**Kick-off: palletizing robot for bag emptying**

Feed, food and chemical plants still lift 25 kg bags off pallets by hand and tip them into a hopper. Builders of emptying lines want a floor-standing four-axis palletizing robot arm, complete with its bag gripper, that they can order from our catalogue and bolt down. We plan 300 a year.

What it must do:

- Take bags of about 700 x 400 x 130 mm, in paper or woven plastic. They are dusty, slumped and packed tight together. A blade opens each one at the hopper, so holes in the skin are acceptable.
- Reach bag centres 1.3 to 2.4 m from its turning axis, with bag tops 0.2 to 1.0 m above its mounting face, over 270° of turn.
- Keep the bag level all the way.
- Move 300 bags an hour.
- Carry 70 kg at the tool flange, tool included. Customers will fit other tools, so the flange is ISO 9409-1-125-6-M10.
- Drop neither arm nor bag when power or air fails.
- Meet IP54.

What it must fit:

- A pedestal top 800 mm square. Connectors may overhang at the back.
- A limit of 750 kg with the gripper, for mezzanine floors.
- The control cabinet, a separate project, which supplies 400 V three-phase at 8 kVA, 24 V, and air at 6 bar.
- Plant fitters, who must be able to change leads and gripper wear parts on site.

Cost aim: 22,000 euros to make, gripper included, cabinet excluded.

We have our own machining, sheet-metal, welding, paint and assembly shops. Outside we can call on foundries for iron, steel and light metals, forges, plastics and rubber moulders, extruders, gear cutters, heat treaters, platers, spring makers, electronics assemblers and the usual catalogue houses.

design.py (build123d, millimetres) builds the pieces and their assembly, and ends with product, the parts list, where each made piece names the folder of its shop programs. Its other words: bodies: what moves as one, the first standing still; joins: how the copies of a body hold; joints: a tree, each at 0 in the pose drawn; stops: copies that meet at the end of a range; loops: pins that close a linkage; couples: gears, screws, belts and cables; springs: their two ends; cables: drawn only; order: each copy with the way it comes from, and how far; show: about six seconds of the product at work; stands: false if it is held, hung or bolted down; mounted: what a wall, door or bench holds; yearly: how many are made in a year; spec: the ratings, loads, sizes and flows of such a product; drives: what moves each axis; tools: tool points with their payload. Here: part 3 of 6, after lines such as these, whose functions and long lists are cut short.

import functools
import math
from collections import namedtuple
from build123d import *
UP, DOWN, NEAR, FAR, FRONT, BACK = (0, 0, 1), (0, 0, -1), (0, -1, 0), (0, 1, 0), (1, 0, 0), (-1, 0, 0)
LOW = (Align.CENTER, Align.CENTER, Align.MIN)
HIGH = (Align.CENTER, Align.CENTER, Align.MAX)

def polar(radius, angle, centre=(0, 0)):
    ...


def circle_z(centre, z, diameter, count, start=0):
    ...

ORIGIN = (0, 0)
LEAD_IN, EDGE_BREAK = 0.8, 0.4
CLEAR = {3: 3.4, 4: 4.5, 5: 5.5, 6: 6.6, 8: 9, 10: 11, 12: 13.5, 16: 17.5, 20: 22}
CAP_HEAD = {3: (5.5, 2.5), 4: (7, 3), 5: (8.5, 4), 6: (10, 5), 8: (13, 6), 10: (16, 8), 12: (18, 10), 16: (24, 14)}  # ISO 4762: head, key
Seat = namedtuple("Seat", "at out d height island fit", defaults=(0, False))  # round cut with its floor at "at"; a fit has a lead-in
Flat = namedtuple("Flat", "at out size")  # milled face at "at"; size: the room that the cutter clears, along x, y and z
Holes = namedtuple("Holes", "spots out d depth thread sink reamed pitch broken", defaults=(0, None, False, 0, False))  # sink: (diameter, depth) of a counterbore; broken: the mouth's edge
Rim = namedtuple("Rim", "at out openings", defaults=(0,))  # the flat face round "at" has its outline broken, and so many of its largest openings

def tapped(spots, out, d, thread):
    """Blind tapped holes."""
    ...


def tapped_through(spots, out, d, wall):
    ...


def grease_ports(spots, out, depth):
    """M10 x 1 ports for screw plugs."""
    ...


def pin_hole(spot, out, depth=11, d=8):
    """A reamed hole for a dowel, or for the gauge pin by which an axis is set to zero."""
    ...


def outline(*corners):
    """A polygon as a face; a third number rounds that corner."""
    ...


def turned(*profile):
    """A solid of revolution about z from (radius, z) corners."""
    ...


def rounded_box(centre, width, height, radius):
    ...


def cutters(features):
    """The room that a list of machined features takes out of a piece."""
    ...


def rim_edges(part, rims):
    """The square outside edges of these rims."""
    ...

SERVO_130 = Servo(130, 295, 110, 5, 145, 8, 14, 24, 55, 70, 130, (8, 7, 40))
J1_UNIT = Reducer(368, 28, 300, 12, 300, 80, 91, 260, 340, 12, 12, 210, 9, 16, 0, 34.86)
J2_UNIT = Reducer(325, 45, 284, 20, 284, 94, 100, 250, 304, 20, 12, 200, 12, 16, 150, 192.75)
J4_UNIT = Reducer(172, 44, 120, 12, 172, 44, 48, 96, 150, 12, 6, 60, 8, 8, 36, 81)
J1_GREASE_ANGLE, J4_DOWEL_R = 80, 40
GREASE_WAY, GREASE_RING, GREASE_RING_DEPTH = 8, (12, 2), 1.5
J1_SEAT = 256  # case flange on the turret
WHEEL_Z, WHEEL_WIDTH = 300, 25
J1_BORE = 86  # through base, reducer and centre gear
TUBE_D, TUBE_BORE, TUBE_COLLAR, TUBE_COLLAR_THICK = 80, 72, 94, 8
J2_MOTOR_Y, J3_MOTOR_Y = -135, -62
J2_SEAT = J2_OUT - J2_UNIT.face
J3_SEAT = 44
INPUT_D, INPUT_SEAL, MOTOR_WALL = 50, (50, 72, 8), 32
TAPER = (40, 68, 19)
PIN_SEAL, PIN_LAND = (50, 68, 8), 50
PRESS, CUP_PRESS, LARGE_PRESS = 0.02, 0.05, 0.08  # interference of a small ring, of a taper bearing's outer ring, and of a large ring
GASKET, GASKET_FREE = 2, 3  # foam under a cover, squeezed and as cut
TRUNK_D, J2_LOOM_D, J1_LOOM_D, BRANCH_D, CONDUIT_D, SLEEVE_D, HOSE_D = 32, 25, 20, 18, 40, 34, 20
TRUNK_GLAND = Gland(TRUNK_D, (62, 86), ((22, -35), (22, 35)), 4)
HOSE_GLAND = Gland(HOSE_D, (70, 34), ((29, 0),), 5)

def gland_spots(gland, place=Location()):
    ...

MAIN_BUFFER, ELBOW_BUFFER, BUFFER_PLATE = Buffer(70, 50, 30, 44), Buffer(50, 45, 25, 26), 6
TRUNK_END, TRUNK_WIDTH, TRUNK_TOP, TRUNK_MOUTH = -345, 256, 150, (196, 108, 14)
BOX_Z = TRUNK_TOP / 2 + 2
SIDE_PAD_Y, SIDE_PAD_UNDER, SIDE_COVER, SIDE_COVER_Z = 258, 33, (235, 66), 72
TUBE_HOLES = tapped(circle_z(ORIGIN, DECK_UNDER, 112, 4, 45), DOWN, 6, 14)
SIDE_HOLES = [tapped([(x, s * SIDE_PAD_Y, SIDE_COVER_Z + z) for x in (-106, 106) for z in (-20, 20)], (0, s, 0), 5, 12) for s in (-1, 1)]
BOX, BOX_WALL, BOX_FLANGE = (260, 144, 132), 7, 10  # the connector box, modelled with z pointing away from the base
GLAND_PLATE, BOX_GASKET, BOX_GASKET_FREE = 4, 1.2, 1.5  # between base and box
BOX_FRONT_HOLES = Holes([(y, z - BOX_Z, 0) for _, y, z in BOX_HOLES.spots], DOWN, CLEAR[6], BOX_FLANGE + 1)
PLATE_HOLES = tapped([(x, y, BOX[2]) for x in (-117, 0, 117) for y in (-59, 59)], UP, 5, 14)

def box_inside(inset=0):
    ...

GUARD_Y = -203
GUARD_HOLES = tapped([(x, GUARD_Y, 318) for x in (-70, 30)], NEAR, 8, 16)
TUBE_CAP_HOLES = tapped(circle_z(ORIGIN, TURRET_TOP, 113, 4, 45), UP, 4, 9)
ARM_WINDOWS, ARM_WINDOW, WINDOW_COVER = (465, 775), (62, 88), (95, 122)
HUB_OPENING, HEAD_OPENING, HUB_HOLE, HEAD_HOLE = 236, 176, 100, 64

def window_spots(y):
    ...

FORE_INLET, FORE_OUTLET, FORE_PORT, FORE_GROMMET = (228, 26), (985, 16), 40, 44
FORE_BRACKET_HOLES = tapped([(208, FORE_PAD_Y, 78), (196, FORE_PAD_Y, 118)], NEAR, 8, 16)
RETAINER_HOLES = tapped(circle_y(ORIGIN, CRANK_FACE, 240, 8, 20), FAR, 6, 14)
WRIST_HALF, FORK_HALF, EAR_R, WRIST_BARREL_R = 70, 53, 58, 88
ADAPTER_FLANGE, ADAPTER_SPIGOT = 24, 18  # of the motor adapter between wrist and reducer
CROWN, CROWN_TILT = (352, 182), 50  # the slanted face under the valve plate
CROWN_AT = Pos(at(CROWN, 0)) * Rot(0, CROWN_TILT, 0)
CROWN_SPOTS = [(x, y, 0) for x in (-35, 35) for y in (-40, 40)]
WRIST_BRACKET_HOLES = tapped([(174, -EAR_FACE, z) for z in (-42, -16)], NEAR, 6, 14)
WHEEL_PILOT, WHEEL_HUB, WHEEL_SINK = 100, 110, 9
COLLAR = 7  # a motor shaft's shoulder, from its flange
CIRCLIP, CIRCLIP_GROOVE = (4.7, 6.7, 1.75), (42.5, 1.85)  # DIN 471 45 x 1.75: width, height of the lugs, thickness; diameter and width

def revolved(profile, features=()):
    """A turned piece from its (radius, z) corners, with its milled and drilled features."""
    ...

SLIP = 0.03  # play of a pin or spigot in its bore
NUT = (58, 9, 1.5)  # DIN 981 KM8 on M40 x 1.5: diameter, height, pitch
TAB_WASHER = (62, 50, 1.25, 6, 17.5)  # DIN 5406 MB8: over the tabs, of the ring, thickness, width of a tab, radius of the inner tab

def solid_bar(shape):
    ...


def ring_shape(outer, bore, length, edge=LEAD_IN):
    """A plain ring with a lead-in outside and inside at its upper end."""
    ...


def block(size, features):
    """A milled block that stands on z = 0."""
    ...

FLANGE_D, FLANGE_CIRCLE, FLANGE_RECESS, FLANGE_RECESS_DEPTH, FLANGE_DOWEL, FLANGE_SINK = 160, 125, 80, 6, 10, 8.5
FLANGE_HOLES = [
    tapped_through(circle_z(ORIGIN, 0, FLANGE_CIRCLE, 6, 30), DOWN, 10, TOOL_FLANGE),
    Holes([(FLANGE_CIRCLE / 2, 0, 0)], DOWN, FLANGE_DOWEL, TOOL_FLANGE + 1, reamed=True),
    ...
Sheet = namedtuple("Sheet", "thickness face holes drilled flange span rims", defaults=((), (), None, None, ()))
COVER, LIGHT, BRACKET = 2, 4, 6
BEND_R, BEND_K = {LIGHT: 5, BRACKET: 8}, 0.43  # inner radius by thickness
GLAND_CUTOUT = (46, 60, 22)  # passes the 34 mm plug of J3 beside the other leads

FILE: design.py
def disc(diameter, bore=0):
    with BuildSketch() as sketch:
        Circle(diameter / 2)
        if bore:
            Circle(bore / 2, mode=Mode.SUBTRACT)
    return sketch.sketch


def pierced(face, holes):
    with BuildSketch() as sketch:
        add(face)
        for x, y, d in holes:
            with Locations((x, y)):
                Circle(d / 2, mode=Mode.SUBTRACT)
    return sketch.sketch


def ring_of(diameter, count, d, start=0):
    return [(x, y, d) for x, y, _ in circle_z(ORIGIN, 0, diameter, count, start)]


def both_sides(thickness, openings=0):
    return [Rim((0, 0, thickness), UP, openings), Rim((0, 0, 0), DOWN, openings)]


def sheet(spec):
    t = spec.thickness
    with BuildPart() as piece:
        extrude(pierced(spec.face, spec.holes), amount=t, dir=UP)
        if spec.flange:
            (y0, y1), outer = spec.span, BEND_R[t] + t
            with BuildSketch(Plane.YZ):
                with Locations((y0, 0)):
                    Rectangle(y1 - y0, t, align=Align.MIN)
            revolve(axis=Axis((0, 0, outer), NEAR), revolution_arc=90)
            extrude(Plane((outer, 0, outer), x_dir=UP, z_dir=BACK) * spec.flange, amount=t, dir=BACK)
        if spec.rims:
            chamfer(rim_edges(piece.part, spec.rims), EDGE_BREAK)
        if spec.drilled:
            add(cutters(spec.drilled), mode=Mode.SUBTRACT)
    return piece.part


WINDOW_SCREWS = [(x, z - ARM_WINDOWS[0], CLEAR[5]) for x, _, z in window_spots(0)[:4]]
SIDE_COVER_SHEET = Sheet(LIGHT, rounded_box(ORIGIN, *SIDE_COVER, 10), [(x, z - SIDE_COVER_Z, CLEAR[5]) for x, _, z in SIDE_HOLES[0].spots])
WINDOW_COVER_SHEET = Sheet(COVER, rounded_box(ORIGIN, *WINDOW_COVER, 10), WINDOW_SCREWS)
GLAND_SCREWS = [(x, y, CLEAR[TRUNK_GLAND.screw]) for x, y, _ in gland_spots(TRUNK_GLAND)]
OUTLET_COVER_SHEET = Sheet(COVER, WINDOW_COVER_SHEET.face - rounded_box(ORIGIN, *GLAND_CUTOUT), WINDOW_SCREWS + GLAND_SCREWS)
HUB_OUTLINE = Sheet(COVER, disc(HUB_OPENING + 48), ring_of(HUB_OPENING + 26, 6, CLEAR[5]))
HUB_COVER_SHEET = Sheet(COVER, HUB_OUTLINE.face - rounded_box(ORIGIN, *GLAND_CUTOUT), HUB_OUTLINE.holes + GLAND_SCREWS)
HEAD_COVER_SHEET = Sheet(COVER, disc(HEAD_OPENING + 48), ring_of(HEAD_OPENING + 26, 6, CLEAR[5]))
TUBE_RETAINER_SHEET = Sheet(LIGHT, disc(132, TUBE_BORE + 2), [(x, y, CLEAR[6]) for x, y, _ in TUBE_HOLES.spots])
BEARING_RETAINER_SHEET = Sheet(6, disc(256, 204), [(x, -z, CLEAR[6]) for x, _, z in RETAINER_HOLES.spots])


def gasket(cover, opening, thickness=GASKET_FREE):
    """The outline and screw holes of a cover, round an opening."""
    return Sheet(thickness, cover.face - opening, cover.holes)


# Gaskets
SIDE_GASKET_SHEET = gasket(SIDE_COVER_SHEET, rounded_box(ORIGIN, 192, 52, 12))
WINDOW_GASKET_SHEET = gasket(WINDOW_COVER_SHEET, rounded_box(ORIGIN, *ARM_WINDOW, 15))
HUB_GASKET_SHEET, HEAD_GASKET_SHEET = gasket(HUB_OUTLINE, disc(HUB_OPENING + 2)), gasket(HEAD_COVER_SHEET, disc(HEAD_OPENING + 2))

# The looms of the arm, J2 and J1 rise as one bundle on the axis, 3 clear of the liner. A rubber cap round the liner keeps dust off the tube's seal.
TUBE_WAYS = [(0, 13, TRUNK_D), (4, -16, J2_LOOM_D), (-18, -7, J1_LOOM_D)]
TUBE_CAP_SHEET = Sheet(3, disc(126, TUBE_BORE + 0.2), [(x, y, CLEAR[4]) for x, y, _ in TUBE_CAP_HOLES.spots])

# Shelf on the gland plate, on which the three looms are clipped in the base; its x runs backward
SHELF_Z, SHELF_HALF, SHELF_CLIP_X = 16, 78, -115
SHELF_AT = Location(Plane((TRUNK_END + BEND_R[LIGHT] + LIGHT, 0, SHELF_Z), x_dir=BACK, z_dir=UP))
SHELF_CLIPS = tapped_through([(SHELF_CLIP_X, y, LIGHT) for y in (-56, 28, 69)], UP, 6, LIGHT)
SHELF_HOLES = Holes([(BEND_R[LIGHT], y, 19) for y in (-60, 0, 60)], BACK, CLEAR[5], LIGHT + 1)
SHELF_SHEET = Sheet(
    LIGHT,
    outline((0, -SHELF_HALF), (0, SHELF_HALF), (SHELF_CLIP_X - 12, SHELF_HALF, 8), (SHELF_CLIP_X - 12, -SHELF_HALF, 8)) - rounded_box((-58, 0), 84, 108, 10),
    [],
    [SHELF_CLIPS, SHELF_HOLES],
    outline((0, -SHELF_HALF), (0, SHELF_HALF), (19, SHELF_HALF, 5), (19, -SHELF_HALF, 5)),
    (-SHELF_HALF, SHELF_HALF),
)

# Gland plate and rear plate of the connector box. A split frame seals and grips each lead by itself, so the harness goes in with its plugs on.
FRAME, FRAME_CUTOUT, FRAME_SCREWS, FRAME_CELL = (168, 62, 17), (132, 46), (152, 44), 21
FRAME_LEADS, EARTH_D = [(11, 14, 14, 7, 8), (7, 7, 7, 6, 5, 4)], 4  # power of J1 to J4 and air; encoders of J1 to J4, valves and switches
FRAME_WAYS = [[((2.5 - k) * FRAME_CELL, (row - 0.5) * FRAME_CELL, d) for k, d in enumerate(leads)] for row, leads in enumerate(FRAME_LEADS)]
EARTH_CELL = (-2.5 * FRAME_CELL, -0.5 * FRAME_CELL)  # its grommet has a hole for the earth wire of each casting
EARTH_WAYS = [(*EARTH_CELL, EARTH_D), *[(x, y, EARTH_D) for x, y, _ in circle_z(EARTH_CELL, 0, 14, 4, 45)]]
FRAME_HOLES = tapped_through([(a * FRAME_SCREWS[0] / 2, b * FRAME_SCREWS[1] / 2, 0) for a in (-1, 1) for b in (-1, 1)], DOWN, 5, GLAND_PLATE)
SHELF_THREADS = tapped_through([(y, SHELF_Z + z - BOX_Z, 0) for _, y, z in SHELF_HOLES.spots], DOWN, 5, GLAND_PLATE)
EARTH_BAR_X, EARTH_BAR_Y, EARTH_BAR_SCREWS = -84, -3, (-45, 45)
EARTH_BAR_HOLES = tapped_through([(EARTH_BAR_X, EARTH_BAR_Y + y, GLAND_PLATE) for y in EARTH_BAR_SCREWS], UP, 4, GLAND_PLATE)
BOX_OUTLINE = Sheet(GLAND_PLATE, rounded_box(ORIGIN, BOX[0] - 4, BOX[1] - 4, 12), [(x, y, CLEAR[6]) for x, y, _ in BOX_FRONT_HOLES.spots])
GLAND_PLATE_SHEET = gasket(BOX_OUTLINE, rounded_box(ORIGIN, *FRAME_CUTOUT, 3), GLAND_PLATE)._replace(drilled=[FRAME_HOLES, SHELF_THREADS, EARTH_BAR_HOLES])
BOX_GASKET_SHEET = gasket(BOX_OUTLINE, rounded_box(ORIGIN, *TRUNK_MOUTH), BOX_GASKET_FREE)
PLATE, SOCKETS, SOCKET_CUTOUT, SOCKET_SCREWS, SOCKET_INSERT = 6, (-96, -30), (35, 65), (32, 83), 16  # heavy-duty connectors of size 10B
AIR_INLET, EARTH_STUD = (7, -38), (8, 40)
BOARD, BOARD_X, BOARD_STAND = (72, 92, 1.6), 68, 10
BOARD_PLUGS, BOARD_PLUG_Y = (-18, -6, 6, 18), 38  # one for each encoder
BOARD_CELLS, CELL_PEG = (-25, -3), (23.25, 6, 2.65)  # two AA holders, each on two pegs
BOARD_HOLES = [(x, y) for x in (-31, 31) for y in (-41, 41)]
SOCKET_HOLES = tapped_through([(x + a * SOCKET_SCREWS[0] / 2, b * SOCKET_SCREWS[1] / 2, PLATE) for x in SOCKETS for a in (-1, 1) for b in (-1, 1)], UP, 4, PLATE)
EARTH_HOLE = tapped_through([(*EARTH_STUD, 0)], DOWN, 6, PLATE)

# The battery board comes out with a lid of its own, while the sockets stay wired
LID, LID_OPENING, LID_SCREWS = (92, 122, 12), (78, 98, 3), [(x, y) for x in (-30, 30) for y in (-55, 55)]
LID_HOLES = tapped_through([(BOARD_X + x, y, PLATE) for x, y in LID_SCREWS], UP, 4, PLATE)
STANDOFF_HOLES = tapped_through([(x, y, 0) for x, y in BOARD_HOLES], DOWN, 3, PLATE)
LID_OUTLINE = Sheet(PLATE, rounded_box(ORIGIN, *LID), [(x, y, CLEAR[4]) for x, y in LID_SCREWS])
LID_SHEET = Sheet(PLATE, LID_OUTLINE.face, [], [Holes([(x, y, PLATE) for x, y in LID_SCREWS], UP, CLEAR[4], PLATE + 1), STANDOFF_HOLES])
LID_GASKET_SHEET = gasket(LID_OUTLINE, rounded_box(ORIGIN, *LID_OPENING))

PLATE_OUTLINE = Sheet(PLATE, rounded_box(ORIGIN, BOX[0] - 3, BOX[1] - 3, 11), [(x, y, CLEAR[5]) for x, y, _ in PLATE_HOLES.spots])
PLATE_GASKET_SHEET = gasket(PLATE_OUTLINE, box_inside(1))


def connector_plate_face():
    with BuildSketch() as face:
        add(PLATE_OUTLINE.face)
        with Locations([(x, 0) for x in SOCKETS]):
            RectangleRounded(*SOCKET_CUTOUT, 2, mode=Mode.SUBTRACT)
        with Locations((BOARD_X, 0)):
            RectangleRounded(*LID_OPENING, mode=Mode.SUBTRACT)
    return face.sketch


CONNECTOR_PLATE_SHEET = Sheet(PLATE, connector_plate_face(), [(*AIR_INLET, 16.5)], [Holes([(x, y, PLATE) for x, y, _ in PLATE_HOLES.spots], UP, CLEAR[5], PLATE + 1), SOCKET_HOLES, LID_HOLES, EARTH_HOLE])

# Guard of the harness on the turret; its x runs backward from the bend at the rear
GUARD_REAR = -259
GUARD_AT = Location(Plane((GUARD_REAR, GUARD_Y - BRACKET, 0), x_dir=BACK, z_dir=FAR))
GUARD_CLIPS = tapped_through([(GUARD_REAR - 58, z, BRACKET) for z in (450, 560)], UP, 6, BRACKET)
GUARD_OUTER_CLIP = tapped_through([(GUARD_REAR - 56, 625, 0)], DOWN, 6, BRACKET)
GUARD_FLANGE_RIMS = [Rim((BEND_R[BRACKET], 0, 0), BACK), Rim((BEND_R[BRACKET] + BRACKET, 0, 0), FRONT)]
GUARD_SHEET = Sheet(
    BRACKET,
    outline((0, 305), (0, 375), (-302, 375, 8), (-302, 650, 8), (-371, 650, 8), (-371, 264, 6), (-70, 264, 6), (-70, 305, 6)),
    [(GUARD_REAR - x, z, CLEAR[8]) for x, _, z in GUARD_HOLES.spots],
    [GUARD_CLIPS, GUARD_OUTER_CLIP],
    outline((0, 305), (0, 375), (110, 375, 8), (110, 305, 8)),
    (305, 375),
    both_sides(BRACKET) + GUARD_FLANGE_RIMS,
)

# Conduit bracket on the forearm's root, in the forearm's side view
GROMMET_BORE, ELBOW_GROMMET, GROMMET_LIP, GROMMET_BARB, GROMMET_SLIT = BRANCH_D, 32, 2, 0.8, 0.3
ELBOW_CLIPS = tapped_through([(*spot, BRACKET) for spot in ((184, 172), (174, 218))], UP, 6, BRACKET)
ELBOW_BRACKET_SHEET = Sheet(BRACKET, outline((186, -4, 14), (254, -4, 20), (254, 60, 30), (222, 120, 30), (190, 240, 10), (126, 228, 10), (176, 40, 40)),
                            [*[(x, z, CLEAR[8]) for x, _, z in FORE_BRACKET_HOLES.spots], (*FORE_INLET, ELBOW_GROMMET)], [ELBOW_CLIPS])

# Cable bracket on the wrist
WRIST_CLIPS = tapped_through([(166, z, 0) for z in (100, 120)], DOWN, 6, BRACKET)
WRIST_BRACKET_SHEET = Sheet(BRACKET, outline((158, -56, 6), (194, -56, 6), (190, 132, 6), (154, 132, 6)), [(x, z, CLEAR[6]) for x, _, z in WRIST_BRACKET_HOLES.spots], [WRIST_CLIPS])

# Valve plate on the wrist's crown; its x points to the near side, its y up the slope, and its flange hangs on the near side
VALVE_PLATE_EDGE = WRIST_HALF + 2
VALVE_PLATE_AT = CROWN_AT * Location(Plane((0, -VALVE_PLATE_EDGE, LIGHT), x_dir=NEAR, z_dir=DOWN))
VALVE_FACE = BEND_R[LIGHT] + LIGHT
VALVE_AT = VALVE_PLATE_AT * Location(Plane((VALVE_FACE, 62, 52), x_dir=(0, *polar(1, 90 + CROWN_TILT)), z_dir=FRONT))
VALVE_SCREWS = [(-8, -9), (8, -9)]
VALVE_HOLES = tapped_through([tuple((VALVE_PLATE_AT.inverse() * VALVE_AT * Pos(x, y)).position) for x, y in VALVE_SCREWS], FRONT, 3, LIGHT)
VALVE_PLATE_SHEET = Sheet(
    LIGHT,
    outline((0, -120), (0, 112), (-142, 112, 10), (-142, -120, 10)),
    [(-y - VALVE_PLATE_EDGE, -x, CLEAR[6]) for x, y, _ in CROWN_SPOTS],
    [VALVE_HOLES],
    outline((0, -120), (0, 112), (62, 112, 14), (84, 40, 14), (26, -30, 20), (26, -120, 10)),
    (-120, 112),
)


def make_side_cover():
    return sheet(SIDE_COVER_SHEET)


def make_window_cover():
    return sheet(WINDOW_COVER_SHEET)


def make_outlet_cover():
    return sheet(OUTLET_COVER_SHEET)


def make_hub_cover():
    return sheet(HUB_COVER_SHEET)


def make_head_cover():
    return sheet(HEAD_COVER_SHEET)


def make_tube_retainer():
    return sheet(TUBE_RETAINER_SHEET)


def make_bearing_retainer():
    return sheet(BEARING_RETAINER_SHEET)


def make_gland_plate():
    return sheet(GLAND_PLATE_SHEET)


def make_side_gasket():
    return sheet(SIDE_GASKET_SHEET)


def make_window_gasket():
    return sheet(WINDOW_GASKET_SHEET)


def make_hub_gasket():
    return sheet(HUB_GASKET_SHEET)


def make_head_gasket():
    return sheet(HEAD_GASKET_SHEET)


def make_plate_gasket():
    return sheet(PLATE_GASKET_SHEET)


def make_box_gasket():
    return sheet(BOX_GASKET_SHEET)


def make_tube_cap():
    return sheet(TUBE_CAP_SHEET)


def make_connector_plate():
    return sheet(CONNECTOR_PLATE_SHEET)


def make_battery_lid():
    return sheet(LID_SHEET)


def make_lid_gasket():
    return sheet(LID_GASKET_SHEET)


def make_loom_shelf():
    return sheet(SHELF_SHEET)


def make_harness_guard():
    return sheet(GUARD_SHEET)


def make_elbow_bracket():
    return sheet(ELBOW_BRACKET_SHEET)


def make_wrist_bracket():
    return sheet(WRIST_BRACKET_SHEET)


def make_valve_plate():
    return sheet(VALVE_PLATE_SHEET)


def make_battery_board():
    pegs = [(s * CELL_PEG[0], y - s * CELL_PEG[1], CELL_PEG[2]) for y in BOARD_CELLS for s in (-1, 1)]
    return sheet(Sheet(BOARD[2], rounded_box(ORIGIN, *BOARD[:2], 2), [(x, y, 3.2) for x, y in BOARD_HOLES] + pegs))


# ---------------------------------------------------------------- gripper, from the middle of the tool flange's face
TOP_PLATE, DECK = (340, 150, 15), (500, 220, 12)
UPPER_TOP, LOWER_TOP, PRESS_TOP = -150, -250, -366
UPPER_UNDER, LOWER_UNDER = UPPER_TOP - DECK[2], LOWER_TOP - DECK[2]
RISER, RISER_X, RISER_Y, RISER_SCREWS = (166, 70, 15), 185, 48.5, (-25, 25)  # a pair at each end carries the top plate on a step, and a cylinder between them
TOP_NOTCH = (157, 76)  # room of a cylinder in the top plate: from this x, and so wide
END_PLATE, END_SCREWS = (12, DECK[1], UPPER_UNDER - LOWER_TOP), (-80, 80)
END_X, STRUT_Y, STRUT_D = (DECK[0] - END_PLATE[0]) / 2, 99, 16
OPENING_HALF = 68
SHAFT_X, SHAFT_Z, SHAFT_D, JOURNAL = 160, -232, 30, 16
BLOCK, BLOCK_Y, BLOCK_SCREWS = (56, 20, 45), 86, (-20, 20)
SHAFT_BUSH = (JOURNAL, 22, 16, 28, 3)  # ISO 2795: bore, outside, length, flange, its thickness
ROD_BUSH, ROD_BUSH_SCREWS, ROD_BUSH_SINK = (12, 21, 57, 42, 6), 32, 4  # long linear ball bush with a round flange, under the lower deck
CYLINDER_BORE, CYLINDER_ROD, CYLINDER_SIDE, CYLINDER_SCREWS = 50, 16, 65.5, 46.5  # ISO 21287
STROKE = 80
CYLINDER_LENGTH, ROD_OUT = 45 + STROKE, 8
# Each cylinder swings on a trunnion flange and pulls straight at its lever's pin, so the rod takes no side load and the piston always reaches its cap
TRUNNION, TRUNNION_SINK = (75, 24, 16), 10  # ISO 15552 MT5: between the shoulders, thickness, length of a pin
LEVER_R, LEVER_OPEN, CLEVIS_DROP = 51, -48, 42  # the lever's angle from level with the hooks open; from the rod's end to the pin
CYLINDER_X, CLEVIS_PIN_Z = polar(LEVER_R, LEVER_OPEN, (SHAFT_X, SHAFT_Z))
CYLINDER_Z = CLEVIS_PIN_Z + CLEVIS_DROP + STROKE + ROD_OUT
TRUNNION_Z = CYLINDER_Z + CYLINDER_LENGTH + TRUNNION[1] / 2

# A hook goes into the bag between the shafts and comes out again beyond the press plate
HOOK_WIRE, HOOK_R, HOOK_BEND, HOOK_ARC, HOOK_TAIL, HOOK_PIN = 12, 150, 24, 94, 17, 4
HOOK_OPEN = 112  # of its spoke, from level and outward
HOOK_SPIKE, HOOK_POINT = 34, 15  # its straight end, and half the angle of the spear point that is ground on it
HOOK_Y = (-56, -24, 24, 56)
GUIDES = [(x, s * 88) for s in (-1, 1) for x in (-205, 36 * s, 205)]
GUIDE_D, GUIDE_WASHER, GUIDE_SCREW_HEAD = 12, (18, 6.4, 0, 1.6), 3.3
GUIDE_TOP = LOWER_UNDER - ROD_BUSH[4] + ROD_BUSH[2]
GUIDE_LENGTH = GUIDE_TOP - PRESS_TOP
PRESS_TRAVEL = round(UPPER_UNDER - GUIDE_TOP - GUIDE_WASHER[3] - GUIDE_SCREW_HEAD, 1)
SPRING_WIRE, SPRING_D, SPRING_COILS, SPRING_FREE = 1.2, 16.5, 18, 125
SPRING_LENGTH = GUIDE_LENGTH - ROD_BUSH[2]
MANIFOLD, MANIFOLD_AT = (70, 34, 20), (-48, -92)
SENSOR_BOX, SENSOR_BOX_SCREWS, SENSOR_BOX_Y = (62, 30, 12), (-24, 24), -40  # on the right end plate
LEVER_THICK, LEVER_HUB, LEVER_TIP, CLEVIS_PIN, CLEVIS_PIN_LENGTH = 12, 21, 13, 10, 32
CLEVIS_D, CLEVIS_FLATS, CLEVIS_GAP, CLEVIS_ROOT, CLEVIS_STUD = 36, 18, LEVER_THICK + 2, 5, 14
CLEVIS_LENGTH, CLEVIS_BUSH = CLEVIS_DROP + 11, (CLEVIS_PIN, 12, 10)  # ISO 3547, a dry bush in each leg
DOWEL_PRESS = 0.03

RISER_SPOTS = [(s * (RISER_X + x), y) for x in RISER_SCREWS for s in (-1, 1) for y in (-RISER_Y, RISER_Y)]  # the first four also in the top plate
FRAME_SPOTS = [*[(s * END_X, y) for s in (-1, 1) for y in END_SCREWS], (0, -STRUT_Y), (0, STRUT_Y)]
CYLINDER_SPOTS = [(a * CYLINDER_SCREWS / 2, b * CYLINDER_SCREWS / 2) for a in (-1, 1) for b in (-1, 1)]
BLOCK_HOLES = tapped_through([(s * SHAFT_X + x, y, DECK[2]) for s in (-1, 1) for y in (-BLOCK_Y, BLOCK_Y) for x in BLOCK_SCREWS], UP, 6, DECK[2])
MANIFOLD_HOLES = tapped_through(gland_spots(HOSE_GLAND, Pos(*MANIFOLD_AT, DECK[2])), UP, HOSE_GLAND.screw, DECK[2])
ROD_BUSH_HOLES = tapped_through([spot for centre in GUIDES for spot in circle_z(centre, 0, ROD_BUSH_SCREWS, 4, 45)], DOWN, 4, DECK[2])
TOP_PLATE_CUTS = [
    Seat((0, 0, -1), UP, FLANGE_RECESS - SLIP - LARGE_PRESS, TOP_PLATE[2] + 1, fit=True),
    Holes([(FLANGE_CIRCLE / 2, 0, TOP_PLATE[2])], UP, FLANGE_DOWEL - DOWEL_PRESS, TOP_PLATE[2] + 1, reamed=True),
    Holes([(x, y, TOP_PLATE[2]) for x, y, _ in FLANGE_HOLES[0].spots], UP, CLEAR[10], TOP_PLATE[2] + 1),
    Holes([(x, y, TOP_PLATE[2]) for x, y in RISER_SPOTS[:4]], UP, CLEAR[8], TOP_PLATE[2] + 1),
]


def top_plate_face():
    with BuildSketch() as face:
        Rectangle(*TOP_PLATE[:2])
        with Locations((-TOP_PLATE[0] / 2, 0), (TOP_PLATE[0] / 2, 0)):
            Rectangle(TOP_PLATE[0] - 2 * TOP_NOTCH[0], TOP_NOTCH[1], mode=Mode.SUBTRACT)
        fillet(face.vertices(), 3)
    return face.sketch


TOP_PLATE_SHEET = Sheet(TOP_PLATE[2], top_plate_face(), [(0, 0, FLANGE_RECESS - 4)], TOP_PLATE_CUTS, rims=both_sides(TOP_PLATE[2]))


def deck_face(opening):
    with BuildSketch() as face:
        RectangleRounded(*DECK[:2], 3)
        RectangleRounded(opening, 2 * OPENING_HALF, 8, mode=Mode.SUBTRACT)
    return face.sketch


def deck_holes(spots, d, reamed=False):
    return Holes([(x, y, DECK[2]) for x, y in spots], UP, d, DECK[2] + 1, reamed=reamed)


UPPER_DECK_SHEET = Sheet(DECK[2], deck_face(290) - [rounded_box((s * 198, 0), 46, CLEVIS_D + 6, 6) for s in (-1, 1)], [],
                         [deck_holes(RISER_SPOTS, CLEAR[8]), deck_holes(FRAME_SPOTS, CLEAR[6]), MANIFOLD_HOLES], rims=both_sides(DECK[2], 3))
LOWER_DECK_SHEET = Sheet(DECK[2], deck_face(456), [], [deck_holes(FRAME_SPOTS, CLEAR[6]), deck_holes(GUIDES, ROD_BUSH[1], True), BLOCK_HOLES, ROD_BUSH_HOLES], rims=both_sides(DECK[2], 1))


def press_plate_face():
    with BuildSketch() as face:
        RectangleRounded(470, 200, 12)
        with Locations([(s * 139, y) for s in (-1, 1) for y in HOOK_Y]):
            SlotOverall(222, HOOK_WIRE + 4, mode=Mode.SUBTRACT)  # open at the plate's ends
        fillet([v for v in face.vertices() if abs(v.X) > 230 and abs(v.Y) < OPENING_HALF], 3)
    return face.sketch


PRESS_PLATE_SHEET = Sheet(BRACKET, press_plate_face(), [(x, y, CLEAR[6]) for x, y in GUIDES], rims=both_sides(BRACKET))


def make_top_plate():
    return sheet(TOP_PLATE_SHEET)


def make_upper_deck():
    return sheet(UPPER_DECK_SHEET)


def make_lower_deck():
    return sheet(LOWER_DECK_SHEET)


def make_press_plate():
    return sheet(PRESS_PLATE_SHEET)


def end_holes(size, rows, d, thread):
    return [tapped([(0, y, z) for y in rows], out, d, thread) for z, out in ((size[2], UP), (0, DOWN))]


END_HOLES, STRUT_HOLES = end_holes(END_PLATE, END_SCREWS, 6, 15), end_holes(END_PLATE, [0], 6, 15)
RISER_MIDDLE = UPPER_TOP + RISER[0] / 2  # a riser is modelled lying, with its height along x
RISER_STEP, RISER_STEP_WIDTH = -TOP_PLATE[2] - RISER_MIDDLE, TOP_PLATE[0] / 2 + 1 - RISER_X + RISER[1] / 2
RISER_CUTS = [
    Flat((RISER_STEP, (RISER_STEP_WIDTH - 1 - RISER[1]) / 2, RISER[2] / 2), FRONT, (RISER[0] / 2 - RISER_STEP + 1, RISER_STEP_WIDTH + 1, RISER[2] + 2)),
    tapped([(RISER_STEP, RISER_SCREWS[0], RISER[2] / 2)], FRONT, 8, 20),
    tapped([(-RISER[0] / 2, y, RISER[2] / 2) for y in RISER_SCREWS], BACK, 8, 20),
    Holes([(TRUNNION_Z - RISER_MIDDLE, CYLINDER_X - RISER_X, RISER[2])], UP, SHAFT_BUSH[1], RISER[2] + 1, reamed=True),
]
SENSOR_BOX_HOLES = tapped_through([(END_PLATE[0] / 2, SENSOR_BOX_Y, END_PLATE[2] / 2 + z) for z in SENSOR_BOX_SCREWS], FRONT, 4, END_PLATE[0])


def make_riser():
    return block(RISER, RISER_CUTS)


def make_end_plate():
    return block(END_PLATE, [*END_HOLES, SENSOR_BOX_HOLES])


def make_strut():
    return revolved(solid_bar([(STRUT_D / 2, 0), (STRUT_D / 2, END_PLATE[2])]), STRUT_HOLES)


CENTRING_RING = (FLANGE_RECESS - SLIP, 66, TOP_PLATE[2] + FLANGE_RECESS_DEPTH - 1)


def make_centring_ring():
    return revolved(ring_shape(*CENTRING_RING))


BLOCK_CUTS = [
    Holes([(0, -BLOCK[1] / 2, SHAFT_Z - LOWER_TOP)], NEAR, SHAFT_BUSH[1], BLOCK[1] + 1, reamed=True),
    Holes([(x, 0, BLOCK[2]) for x in BLOCK_SCREWS], UP, CLEAR[6], BLOCK[2] + 1),
]


def make_bearing_block():
    return block(BLOCK, BLOCK_CUTS)


SHAFT_HALF, SHAFT_END = BLOCK_Y - BLOCK[1] / 2 - SHAFT_BUSH[4] - 0.3, BLOCK_Y + BLOCK[1] / 2 + 2
SHAFT_SHAPE = [(SHAFT_D / 2 - SLIP / 2, 0), (SHAFT_D / 2 - SLIP / 2, SHAFT_HALF - LEAD_IN), (SHAFT_D / 2 - LEAD_IN, SHAFT_HALF), (JOURNAL / 2 - SLIP, SHAFT_HALF), (JOURNAL / 2 - SLIP, SHAFT_END - LEAD_IN), (JOURNAL / 2 - LEAD_IN, SHAFT_END)]
LEVER_TURN = LEVER_OPEN - HOOK_OPEN  # from the hooks' spokes
SHAFT_CUTS = [
    Holes([(SHAFT_D / 2, 0, z) for z in HOOK_Y], FRONT, HOOK_WIRE + 0.1, SHAFT_D + 1),
    Holes([(0, SHAFT_D / 2, z) for z in HOOK_Y], FAR, HOOK_PIN, SHAFT_D + 1),
    Holes([(*polar(SHAFT_D / 2, LEVER_TURN + 90), 0)], (*polar(1, LEVER_TURN + 90), 0), 6, SHAFT_D + 1),
]


def make_hook_shaft():
    return revolved(solid_bar([(r, -z) for r, z in SHAFT_SHAPE[:0:-1]] + SHAFT_SHAPE[1:]), SHAFT_CUTS)


LEVER_CUTS = [
    Seat((0, 0, -1), UP, SHAFT_D, LEVER_THICK + 1, fit=True),
    Holes([(LEVER_R, 0, LEVER_THICK)], UP, CLEVIS_PIN, LEVER_THICK + 1, reamed=True),
    Holes([(0, LEVER_HUB, LEVER_THICK / 2)], FAR, 6, 2 * LEVER_HUB + 1),
    tapped_through([(LEVER_R + LEVER_TIP, 0, LEVER_THICK / 2)], FRONT, 5, LEVER_TIP - CLEVIS_PIN / 2 + 1),  # a set screw keeps the pin, which slides in by hand
]


def lever_face():
    with BuildSketch() as face:
        RectangleRounded(2 * LEVER_HUB, 2 * LEVER_HUB, LEVER_HUB - 1)
        with Locations((LEVER_R / 2, 0)):
            SlotCenterToCenter(LEVER_R, 2 * LEVER_TIP)
        fillet([v for v in face.vertices() if abs(abs(v.Y) - LEVER_TIP) < 1e-3 and v.X < LEVER_HUB + 1], 5)
    return face.sketch


def make_lever():
    return sheet(Sheet(LEVER_THICK, lever_face(), drilled=LEVER_CUTS))


CLEVIS_SHAPE = [(CLEVIS_D / 2, -CLEVIS_LENGTH), (CLEVIS_D / 2, -2), (CLEVIS_D / 2 - 2, 0), (3.9, 0), (3.9, 3), (5, 3), (5, CLEVIS_STUD - 1.1), (3.9, CLEVIS_STUD)]
CLEVIS_CUTS = [
    *[Flat((s * CLEVIS_FLATS / 2, 0, -CLEVIS_LENGTH / 2), (s, 0, 0), (CLEVIS_D / 2, CLEVIS_D + 2, CLEVIS_LENGTH + 2)) for s in (1, -1)],
    Holes([(0, CLEVIS_D / 2, -CLEVIS_DROP)], FAR, CLEVIS_BUSH[1], CLEVIS_D + 1, reamed=True),
]
CLEVIS_FORK = (-CLEVIS_LENGTH - 1, -CLEVIS_ROOT - CLEVIS_GAP / 2)  # the centres of its slot's two round ends


def make_clevis():
    start, end = CLEVIS_FORK
    with BuildPart() as clevis:
        add(revolved(solid_bar(CLEVIS_SHAPE), CLEVIS_CUTS))
        with BuildSketch(Plane.YZ):
            with Locations((0, (start + end) / 2)):
                SlotCenterToCenter(end - start, CLEVIS_GAP, rotation=90)
        extrude(amount=CLEVIS_D / 2, both=True, mode=Mode.SUBTRACT)
    return clevis.part


GUIDE_R = GUIDE_D / 2
GUIDE_SHAPE = [(GUIDE_R - 0.5, 0), (GUIDE_R, 0.5), (GUIDE_R, GUIDE_LENGTH - 0.5), (GUIDE_R - 0.5, GUIDE_LENGTH)]
GUIDE_HOLES = end_holes((0, 0, GUIDE_LENGTH), [0], 6, 17)


def make_guide_rod():
    return revolved(solid_bar(GUIDE_SHAPE), GUIDE_HOLES)


def make_press_spring():
    with BuildPart() as spring:
        Cylinder(SPRING_D / 2, SPRING_LENGTH, align=LOW)
        Cylinder(SPRING_D / 2 - SPRING_WIRE, SPRING_LENGTH, align=LOW, mode=Mode.SUBTRACT)
    return spring.part


HOOK_JOIN = math.degrees(math.asin(HOOK_BEND / (HOOK_R - HOOK_BEND)))  # where the bend runs into the arc
HOOK_SPOKE = math.sqrt((HOOK_R - HOOK_BEND) ** 2 - HOOK_BEND**2)
HOOK_APEX = polar(HOOK_SPIKE + 1, HOOK_ARC + 90, polar(HOOK_R, HOOK_ARC))  # where the point's four facets would meet


def make_hook():
    point = Plane(HOOK_APEX, x_dir=UP, z_dir=polar(1, HOOK_ARC - 90))
    across, through = ((HOOK_SPIKE + 1) * f(math.radians(HOOK_POINT)) for f in (math.tan, math.sin))
    with BuildPart() as waste:
        add(point * turned((0, 0), (HOOK_WIRE, 0), (HOOK_WIRE, HOOK_SPIKE + 1), (0, HOOK_SPIKE + 1)))
        facets = point.offset(HOOK_SPIKE + 1) * outline((through, 0), (0, across), (-through, 0), (0, -across))
        loft([facets, Vertex(*HOOK_APEX)], mode=Mode.SUBTRACT)
    with BuildPart() as hook:
        with BuildLine():
            Line((-HOOK_TAIL, 0), (HOOK_SPOKE, 0))
            CenterArc((HOOK_SPOKE, HOOK_BEND), HOOK_BEND, -90, 90 + HOOK_JOIN)
            CenterArc(ORIGIN, HOOK_R, HOOK_JOIN, HOOK_ARC - HOOK_JOIN)
            PolarLine(polar(HOOK_R, HOOK_ARC), HOOK_SPIKE, HOOK_ARC + 90)
        with BuildSketch(Plane.YZ.offset(-HOOK_TAIL)):
            Circle(HOOK_WIRE / 2)
        sweep()
        chamfer(hook.faces().filter_by(GeomType.PLANE).edges(), LEAD_IN)
        add(waste.part, mode=Mode.SUBTRACT)
        Cylinder(HOOK_PIN / 2, 2 * HOOK_WIRE, rotation=(90, 0, 0), mode=Mode.SUBTRACT)
    return hook.part


# ---------------------------------------------------------------- bought: servo motors, modelled from the flange with the shaft along +z
def ring(outer, bore, z0, z1):
    return turned((bore / 2, z0), (outer / 2, z0), (outer / 2, z1), (bore / 2, z1))


def servo_levels(m):
    """Inside a motor: behind the front wall, the stack's two ends, the rear wall's two faces, the encoder cap."""
    front, winding, wall = -m.flange - 6, round(0.055 * m.length) + 2, round(0.05 * m.length)
    rear = front - 2 * winding - m.stack
    return front, front - winding, front - winding - m.stack, rear, rear - wall, -round(0.86 * m.length)


def servo_sizes(m):
    """Diameters of the stator, the journals, the bearings and the encoder cap."""
    return round(0.86 * m.frame), m.shaft + 6, m.shaft * 2, round(0.6 * m.frame)


def servo_plugs(m):
    """Power and encoder plug on the +x side: (x where it stands, z, diameter, height)."""
    small = m.frame < 100
    return [(m.frame / 2 - 1, -round(0.74 * m.length), 18 if small else 34, 14 if small else 52), (servo_sizes(m)[3] / 2, -round(0.93 * m.length), 14 if small else 24, 14 if small else 46)]


def make_servo_housing(m):
    front, _, _, rear, back, cap = servo_levels(m)
    stator, journal, bearing, cap_d = servo_sizes(m)
    screws = [spot[:2] for spot in circle_z(ORIGIN, 0, m.circle, 4, 45)]
    with BuildPart() as housing:
        with BuildSketch():
            RectangleRounded(m.frame, m.frame, 0.07 * m.frame)
            with Locations(screws):
                Circle(CLEAR[m.screw] / 2, mode=Mode.SUBTRACT)
        extrude(amount=-m.flange)
        for z0, z1, width in ((-m.flange, front - 8, m.frame - 2), (front - 8, rear + 8, m.frame - 6), (rear + 8, cap, m.frame - 2)):  # end shield, stator, brake housing
            with BuildSketch(Plane.XY.offset(z0)):
                RectangleRounded(width, width, 0.24 * m.frame)
                with Locations(screws):
                    Circle(CAP_HEAD[m.screw][0] / 2 + 2, mode=Mode.SUBTRACT)
            extrude(amount=z1 - z0)
        if m is SERVO_130:  # cooling grooves
            with BuildSketch(Plane.XY.offset(front - 12)):
                with PolarLocations(m.frame / 2 - 3, 4):
                    with GridLocations(0, 11, 1, 6):
                        Rectangle(8, 5)
            extrude(amount=rear - front + 24, mode=Mode.SUBTRACT)
        add([turned((0, cap), (cap_d / 2, cap), (cap_d / 2, -m.length, 0.05 * m.frame), (0, -m.length)), turned((0, 0), (m.pilot / 2, 0), (m.pilot / 2, m.spigot), (0, m.spigot))])
        r, b, wall = journal / 2 + 0.3, bearing / 2, rear - back
        add(turned((0, m.spigot), (r, m.spigot), (r, front + wall), (b, front + wall), (b, front), (stator / 2, front), (stator / 2, rear), (b, rear), (b, back), (stator / 2, back), (stator / 2, cap + 4),
                   (cap_d / 2 - 3, cap + 4), (cap_d / 2 - 3, 4 - m.length), (0, 4 - m.length)), mode=Mode.SUBTRACT)
    return housing.part


def make_servo_stator(m):
    front, top, bottom, rear, *_ = servo_levels(m)
    r, gap = servo_sizes(m)[0] / 2, m.rotor / 2 + 0.8
    return revolved([(r, top), (r - 4, top), (r - 4, front - 2, 4), (gap + 2, front - 2, 4), (gap + 2, top), (gap, top), (gap, bottom), (gap + 2, bottom), (gap + 2, rear + 2, 4), (r - 4, rear + 2, 4), (r - 4, bottom), (r, bottom)])


def key_place(m):
    return Pos(m.shaft / 2 - m.key[1] * 4 / 7, 0, (m.reach + COLLAR) / 2)


def make_key(m):
    with BuildPart() as key:
        with BuildSketch(Plane.YZ):
            SlotOverall(m.key[2], m.key[0], rotation=90)
        extrude(amount=m.key[1])
    return key.part


def end_thread(m):
    """Depth of the DIN 332 thread in a motor's shaft."""
    return {6: 16, 8: 19, 12: 28}[m.screw]


def make_servo_rotor(m):
    front, top, bottom, rear, back, cap = servo_levels(m)
    shaft, j = (m.shaft - PRESS) / 2, servo_sizes(m)[1] / 2 - SLIP
    with BuildPart() as rotor:
        add(turned((0, m.reach), (shaft - 1, m.reach), (shaft, m.reach - 1), (shaft, COLLAR), (j, COLLAR), (j, front - 0.1), (j + 3, front - 0.1), (j + 3, top), (m.rotor / 2, top), (m.rotor / 2, bottom), (j + 3, bottom),
                   (j + 3, rear + 0.1), (j, rear + 0.1), (j, cap + 6), (4, cap + 6), (4, cap - 8), (0, cap - 8)))
        add(key_place(m) * make_key(m), mode=Mode.SUBTRACT)
        with Locations((0, 0, m.reach)):
            Cylinder(m.screw / 2, end_thread(m), align=HIGH, mode=Mode.SUBTRACT)
    return rotor.part


def make_servo_bearing(m):
    _, journal, bearing, _ = servo_sizes(m)
    return ring(bearing, journal, 0, servo_levels(m)[3] - servo_levels(m)[4])


def make_servo_brake(m):
    *_, back, cap = servo_levels(m)
    stator, journal, *_ = servo_sizes(m)
    r, j, lining = 0.44 * stator, journal / 2 + 0.2, back + 0.65 * (cap - back)
    return revolved([(j + 5, back), (r, back), (r, lining), (r - 6, lining), (r - 6, lining - 4), (r, lining - 4), (r, cap + 6), (j, cap + 6), (j, back - 3), (j + 5, back - 3)])


def make_servo_encoder(m):
    cap, cap_d = servo_levels(m)[5], servo_sizes(m)[3]
    return revolved([(4.2, cap + 2), (cap_d / 2 - 3, cap + 2), (cap_d / 2 - 3, cap - 3), (cap_d / 2 - 8, cap - 3), (cap_d / 2 - 8, 7 - m.length), (0, 7 - m.length), (0, cap - 9), (4.2, cap - 9)])


def make_servo_plug(m, which):
    _, _, d, height = servo_plugs(m)[which]
    r = d / 2
    return revolved(solid_bar([(r, 0), (r, 0.1 * height), (0.8 * r, 0.1 * height), (0.8 * r, 0.3 * height), (r, 0.3 * height), (r, 0.65 * height), (0.8 * r, 0.7 * height), (0.7 * r, height)]))


# ---------------------------------------------------------------- bought: cycloidal reducers
def reducer_levels(u):
    """Inside a reducer: the spur stage, the carrier's hold flange, the discs' room, the output flange; and the main bearings' width."""
    spur = -u.back
    hold = spur + 10
    discs, flange = hold + round(0.18 * (u.face - spur)), u.face - 2 * u.out_screw - min(u.out_screw, 12)
    return spur, hold, discs, flange, min(discs - hold - 2, u.front - 11 - flange)


def reducer_race(u):
    return u.spigot - 14


def input_size(u):
    """Diameter of the input gear, and its two ends."""
    hold = reducer_levels(u)[1]
    if u is J1_UNIT:
        return 110, J1_SEAT - WHEEL_Z, hold + 12
    if u is J4_UNIT:
        return 28, COLLAR - ADAPTER_FLANGE - ADAPTER_SPIGOT, hold
    return INPUT_D, (J2_MOTOR_Y - J2_SEAT if u is J2_UNIT else J3_MOTOR_Y - J3_SEAT) + COLLAR, hold


def case_holes(u):
    return Holes(circle_z(ORIGIN, u.thick, u.circle, u.count, 180 / u.count), UP, CLEAR[u.screw], u.thick + 1, sink=(11, 12) if u is J4_UNIT else None)


def output_holes(u):
    return tapped(circle_z(ORIGIN, u.face, u.out_circle, u.out_count, {J1_UNIT: 20, J4_UNIT: 0}.get(u, 15)), UP, u.out_screw, round(1.75 * u.out_screw + 1))


def dowel_holes(u):
    """In the case's seating face, and in the carrier."""
    if u is J4_UNIT:
        return pin_hole((u.circle / 2, 0, 0), DOWN, 9, 6), pin_hole((*polar(J4_DOWEL_R, -180 / u.out_count), u.face), UP, 11, 6)
    return pin_hole((u.circle / 2, 0, 0), DOWN), pin_hole((u.out_circle / 2, 0, u.face), UP)


def grease_outlet(u):
    """The way from the discs' room to the carrier's face."""
    flange = reducer_levels(u)[3]
    if u is J4_UNIT:
        return [grease_ports([(0, 0, u.face - 8)], UP, u.face - flange - 2), Holes([(u.output / 2, 0, flange - 4)], FRONT, 5, u.output / 2)]
    return [Holes([(*polar(u.out_circle / 2, -J1_GREASE_ANGLE if u is J1_UNIT else 90), u.face)], UP, GREASE_WAY, u.face - flange + 1)]


INPUT_HOLES = tapped_through(circle_z(ORIGIN, J1_SEAT - WHEEL_Z, 130, 6), DOWN, 8, 16)
O_RING = 3


def make_reducer_case(u):
    _, _, discs, flange, _ = reducer_levels(u)
    race, spigot, groove = reducer_race(u) / 2, u.spigot / 2, -u.back / 2
    pins = (race + u.output / 2) / 2
    outside = [(spigot - 1, -u.back), (spigot, 1 - u.back), (spigot, groove - 2), (spigot - 0.8 * O_RING, groove - 2), (spigot - 0.8 * O_RING, groove + 2), (spigot, groove + 2), (spigot, 0), (u.flange / 2, 0)]
    outside += [(u.flange / 2, u.thick - 2), (u.flange / 2 - 2, u.thick)] if u is J4_UNIT else [(u.flange / 2, u.thick), (u.body / 2 - 2, u.thick), (u.body / 2 - 2, u.front)]
    inside = [(race, u.front), (race, flange + 1), (pins, flange + 1), (pins, discs - 1), (race, discs - 1), (race, -u.back)]
    with BuildPart() as case:
        add(revolved(outside + inside, [case_holes(u), dowel_holes(u)[0]]))
        if u is J4_UNIT:  # the counterbores are open to the rim
            with Locations((0, 0, u.thick)):
                with PolarLocations(u.circle / 2, u.count, 180 / u.count):
                    Box(u.flange - u.circle, *case_holes(u).sink, align=(Align.MIN, Align.CENTER, Align.MAX), mode=Mode.SUBTRACT)
    return case.part


def make_reducer_carrier(u):
    spur, hold, discs, flange, _ = reducer_levels(u)
    shaft, _, end = input_size(u)
    r, waist, bore = (u.output - 2 * SLIP * (u is not J1_UNIT)) / 2, 0.31 * u.output + 6, shaft / 2 + 0.05
    inside = [(J1_BORE / 2, u.face), (J1_BORE / 2, end + 0.1)] if u is J1_UNIT else [(u.pilot / 2, u.face), (u.pilot / 2, u.face - 8), (0, u.face - 8), (0, max(end, hold + 2) + 1 + 8 * (u is J4_UNIT))]
    planet = (r - bore) / 2 - 3
    with BuildPart() as carrier:
        add(turned((bore, hold), (r, hold), (r, discs), (waist, discs), (waist, flange), (r, flange), (r, u.face - 1), (r - 1, u.face), *inside, (bore, inside[-1][1])))
        with Locations(circle_z(ORIGIN, spur, 2 * (bore + 0.4 + planet), 3)):
            Cylinder(planet, hold - spur, align=LOW)  # spur gears of the crankshafts
        add(cutters([output_holes(u), dowel_holes(u)[1], *grease_outlet(u)]), mode=Mode.SUBTRACT)
    return carrier.part


def make_reducer_disc(u):
    _, _, discs, flange, _ = reducer_levels(u)
    return ring((reducer_race(u) + u.output) / 2 - 1, 0.62 * u.output + 12, 0, (flange - discs) / 2 - 1.5)


def make_reducer_bearing(u):
    return ring(reducer_race(u), u.output + 2 * SLIP * (u is J1_UNIT), 0, reducer_levels(u)[4])


def make_reducer_o_ring(u):
    return Solid.make_torus(u.spigot / 2 - 0.3 * O_RING, O_RING / 2)


def draw_seat(u, m):
    """The face under the screw that draws an input gear onto its motor's shaft."""
    _, start, end = input_size(u)
    return min(start + m.reach - COLLAR + 12, end)


def make_reducer_input(u, m):
    d, start, end = input_size(u)
    if u is J1_UNIT:
        pilot = (WHEEL_PILOT - SLIP) / 2
        return revolved([(J1_BORE / 2, start - 4), (pilot, start - 4), (pilot, start), (75, start), (75, start + 16), (d / 2, start + 16), (d / 2, end), (J1_BORE / 2, end)], [INPUT_HOLES])
    depth, hole, seat = m.reach - COLLAR + 2, CLEAR[m.screw] / 2, draw_seat(u, m)
    sink = [(hole + 4, end), (hole + 4, seat)] * (seat < end)
    with BuildPart() as gear:
        add(turned((m.shaft / 2, start), (d / 2 - 0.8, start), (d / 2, start + 1), (d / 2, end), *sink, (hole, seat), (hole, start + depth), (m.shaft / 2, start + depth)))
        with Locations((0, 0, start)):
            Box(m.shaft / 2 + m.key[1] * 3 / 7 + 0.3, m.key[0], depth, align=(Align.MIN, Align.CENTER, Align.MIN), mode=Mode.SUBTRACT)
    return gear.part


# ---------------------------------------------------------------- bought: bearings, seals, fasteners and fittings
def make_lip_seal(shaft, outer, width):
    """DIN 3760 A; the air side lies on z = 0, and the lip is drawn free, a little inside its shaft."""
    r, h = shaft / 2, (outer - shaft) / 2
    shell = [(0.93, 0), (1, 0.1), (1, 0.9), (0.93, 1), (0.72, 1), (0.72, 0.28)]
    lip = [(0.3, 0.28), (0.3, 0.95), (0.23, 0.95), (-max(0.12 * h, 0.4) / min(width, 1.5 * h), 0.72), (0.205, 0.28), (0.22, 0)]
    return revolved([(r + a * h, b * width) for a, b in shell] + [(r + a * min(width, 1.5 * h), b * width) for a, b in lip])


def make_end_cap():
    r, width = TAPER[1] / 2, PIN_SEAL[2]
    return revolved([(0, 0), (r - 1, 0), (r, 1), (r, width), (r - 2.5, width), (r - 2.5, 2.5), (0, 2.5)])


def make_taper_cup():
    return revolved([(27.6, 0), (TAPER[1] / 2 - 1, 0), (TAPER[1] / 2, 1), (TAPER[1] / 2, 14.5), (31.3, 14.5)])


def make_taper_cone():
    r = TAPER[0] / 2
    return revolved([(r, 0), (23.5, 0), (23.5, 1.5), (27.94, 1.5), (31.26, 14.5), (26, 16), (26, TAPER[2]), (r + 0.6, TAPER[2]), (r, TAPER[2] - 0.6)])


def make_bearing_ring(size, outer):
    """One ring of a ball or crossed roller bearing; the inner one carries the rolling set."""
    bore, d, width = size
    middle, gap, roll = (bore + d) / 4, (d - bore) / 14, (d - bore) / 7
    if outer:
        return revolved([(d / 2, 0), (d / 2, width), (middle + gap, width), (middle + gap, width / 2 + roll - gap), (middle + roll, width / 2), (middle + gap, width / 2 - roll + gap), (middle + gap, 0)])
    roll -= 0.04
    return revolved([(bore / 2, 0), (middle - gap, 0), (middle - gap, width / 2 - roll), (middle, width / 2 - roll), (middle + roll, width / 2), (middle, width / 2 + roll), (middle - gap, width / 2 + roll), (middle - gap, width), (bore / 2, width)])


def make_lock_nut():
    with BuildPart() as nut:
        add(turned((TAPER[0] / 2, 0), (25, 0), (NUT[0] / 2, 2.3), (NUT[0] / 2, NUT[1]), (TAPER[0] / 2, NUT[1])))
        with PolarLocations(NUT[0] / 2, 4):
            Box(5, TAB_WASHER[3] + 0.2, NUT[1], align=LOW, mode=Mode.SUBTRACT)
    return nut.part


def make_tab_washer():
    """One outer tab is bent up into a slot of the nut."""
    over, outer, t, width, inner = TAB_WASHER
    with BuildPart() as washer:
        with BuildSketch():
            Circle(outer / 2)
            with PolarLocations(outer / 2, 13):
                Rectangle(over - outer, width)
            Circle(TAPER[0] / 2 + 0.1, mode=Mode.SUBTRACT)
            with Locations((inner, 0)):
                Rectangle(4, width, align=(Align.MIN, Align.CENTER))
            with Locations((NUT[0] / 2 - 1, 0)):
                Rectangle(over - outer, width + 1, align=(Align.MIN, Align.CENTER), mode=Mode.SUBTRACT)
        extrude(amount=t)
        with Locations((NUT[0] / 2 - 1, 0)):
            Box(t, width, 6, align=(Align.MAX, Align.CENTER, Align.MIN))
    return washer.part


def hexagon(flats, z0, z1):
    with BuildPart() as prism:
        with BuildSketch(Plane.XY.offset(z0)):
            RegularPolygon(flats / 2, 6, major_radius=False)
        extrude(amount=z1 - z0)
    return prism.part


@functools.cache
def make_screw(standard, d, length):
    if standard == "ISO7380":
        head, height, key = 1.9 * d, 0.55 * d, 0.6 * d
        crown = [(head / 2, 0.08 * d), (0.86 * d, 0.22 * d), (0.38 * d, height)]
    else:
        (head, key), height = CAP_HEAD[d], d
        crown = [(head / 2, 0.9 * d), (head / 2 - 0.09 * d, height)]
    with BuildPart() as screw:
        add(turned((0, -length), (d / 2 - 0.5, -length), (d / 2, 0.5 - length), (d / 2, 0), (head / 2, 0), *crown, (0, height)))
        add(hexagon(key, 0.45 * height, height), mode=Mode.SUBTRACT)
    return screw.part


def make_nut(d, flats, height):
    with BuildPart() as nut:
        add(hexagon(flats, 0, height))
        Cylinder(d / 2, height, align=LOW, mode=Mode.SUBTRACT)
    return nut.part


def make_set_screw(d, length, key):
    """Headless, with its socket on z = 0; also a taper plug."""
    with BuildPart() as screw:
        add(turned((0, -length), (d / 2 - 0.1 * d, -length), (d / 2, 0.1 * d - length), (d / 2, 0), (0, 0)))
        add(hexagon(key, -length / 2, 0), mode=Mode.SUBTRACT)
    return screw.part


def make_grease_nipple():
    with BuildPart() as nipple:
        add([hexagon(7, 0, 3), turned((0, -5.5), (3, -5.5), (3, 1), (2.3, 4), (2.3, 6), (3.25, 7.5), (2.2, 10.5), (0, 10.5))])
    return nipple.part


def make_buffer(b):
    with BuildPart() as buffer:
        Box(*b[:3], align=LOW)
        chamfer(buffer.faces().sort_by(Axis.Z)[-1].edges(), 2)
        with Locations((-b.pitch / 2, 0, b.thick), (b.pitch / 2, 0, b.thick)):
            CounterBoreHole(CLEAR[6] / 2, 5.5, b.thick - BUFFER_PLATE)
    return buffer.part


def make_ball_bush():
    """Its flange lies under z = 0."""
    bore, outer, length, flange, thick = ROD_BUSH
    r0, r = bore / 2 + 0.02, (outer - SLIP) / 2
    shape = [(r0, -thick), (flange / 2, -thick), (flange / 2, 0), (r, 0), (r, length - thick - 0.5), (r - 0.5, length - thick), (r0, length - thick)]
    return revolved(shape, [Holes(circle_z(ORIGIN, -thick, ROD_BUSH_SCREWS, 4, 45), DOWN, CLEAR[4], thick + 1, sink=(7.5, ROD_BUSH_SINK))])


def make_dowel(d, length):
    return revolved(solid_bar([(d / 2 - 0.1 * d, 0), (d / 2, 0.1 * d), (d / 2, length - 0.1 * d), (d / 2 - 0.1 * d, length)]))


def make_diamond_pin(d, length):
    """Its shank is pressed in. Its head is relieved along x, so beside a pilot it sets only the angle."""
    shank, head, land, waist = (d + PRESS) / 2, (d - PRESS) / 2, 0.15 * d, 0.38 * d
    with BuildPart() as pin:
        add(turned((0, 0), (shank - 0.5, 0), (shank, LEAD_IN), (shank, length / 2), (head, length / 2), (head, length - LEAD_IN), (head - 0.5, length), (0, length)))
        with BuildSketch(Plane.XY.offset(length / 2)):
            Rectangle(2 * d, 2 * d)
            Polygon((waist, 0), (land, d / 2), (0, d), (-land, d / 2), (-waist, 0), (-land, -d / 2), (0, -d), (land, -d / 2), align=None, mode=Mode.SUBTRACT)
        extrude(amount=length / 2, mode=Mode.SUBTRACT)
    return pin.part


def make_grease_plug():
    with BuildPart() as plug:
        add(turned((0, -8), (5, -8), (5, 0), (7, 0), (7, 3), (0, 3)))
        add(hexagon(5, -2, 3), mode=Mode.SUBTRACT)
    return plug.part


def make_bush(bore, outer, length, flange, thick):
    return revolved([(bore / 2, thick), (flange / 2, thick), (flange / 2, 0), (outer / 2, 0), (outer / 2, thick - length + 0.5), (outer / 2 - 0.5, thick - length), (bore / 2, thick - length)])


def make_wrapped_bush():
    bore, outer, length = CLEVIS_BUSH
    return revolved(ring_shape(outer, bore, length, 0.3))


def make_circlip():
    (width, lugs, thick), inner = CIRCLIP, CIRCLIP_GROOVE[0] / 2
    with BuildPart() as clip:
        with BuildSketch():
            with Locations((0, 0.2 * width)):
                Circle(inner + 0.8 * width)
            Rectangle(16, inner + lugs, align=(Align.CENTER, Align.MAX))
            Circle(inner, mode=Mode.SUBTRACT)
            Rectangle(5.6, inner + lugs, align=(Align.CENTER, Align.MAX), mode=Mode.SUBTRACT)
            with Locations([(s * 5.4, -inner - lugs / 2) for s in (-1, 1)]):
                Circle(1.25, mode=Mode.SUBTRACT)  # for the pliers
        extrude(amount=thick)
    return clip.part
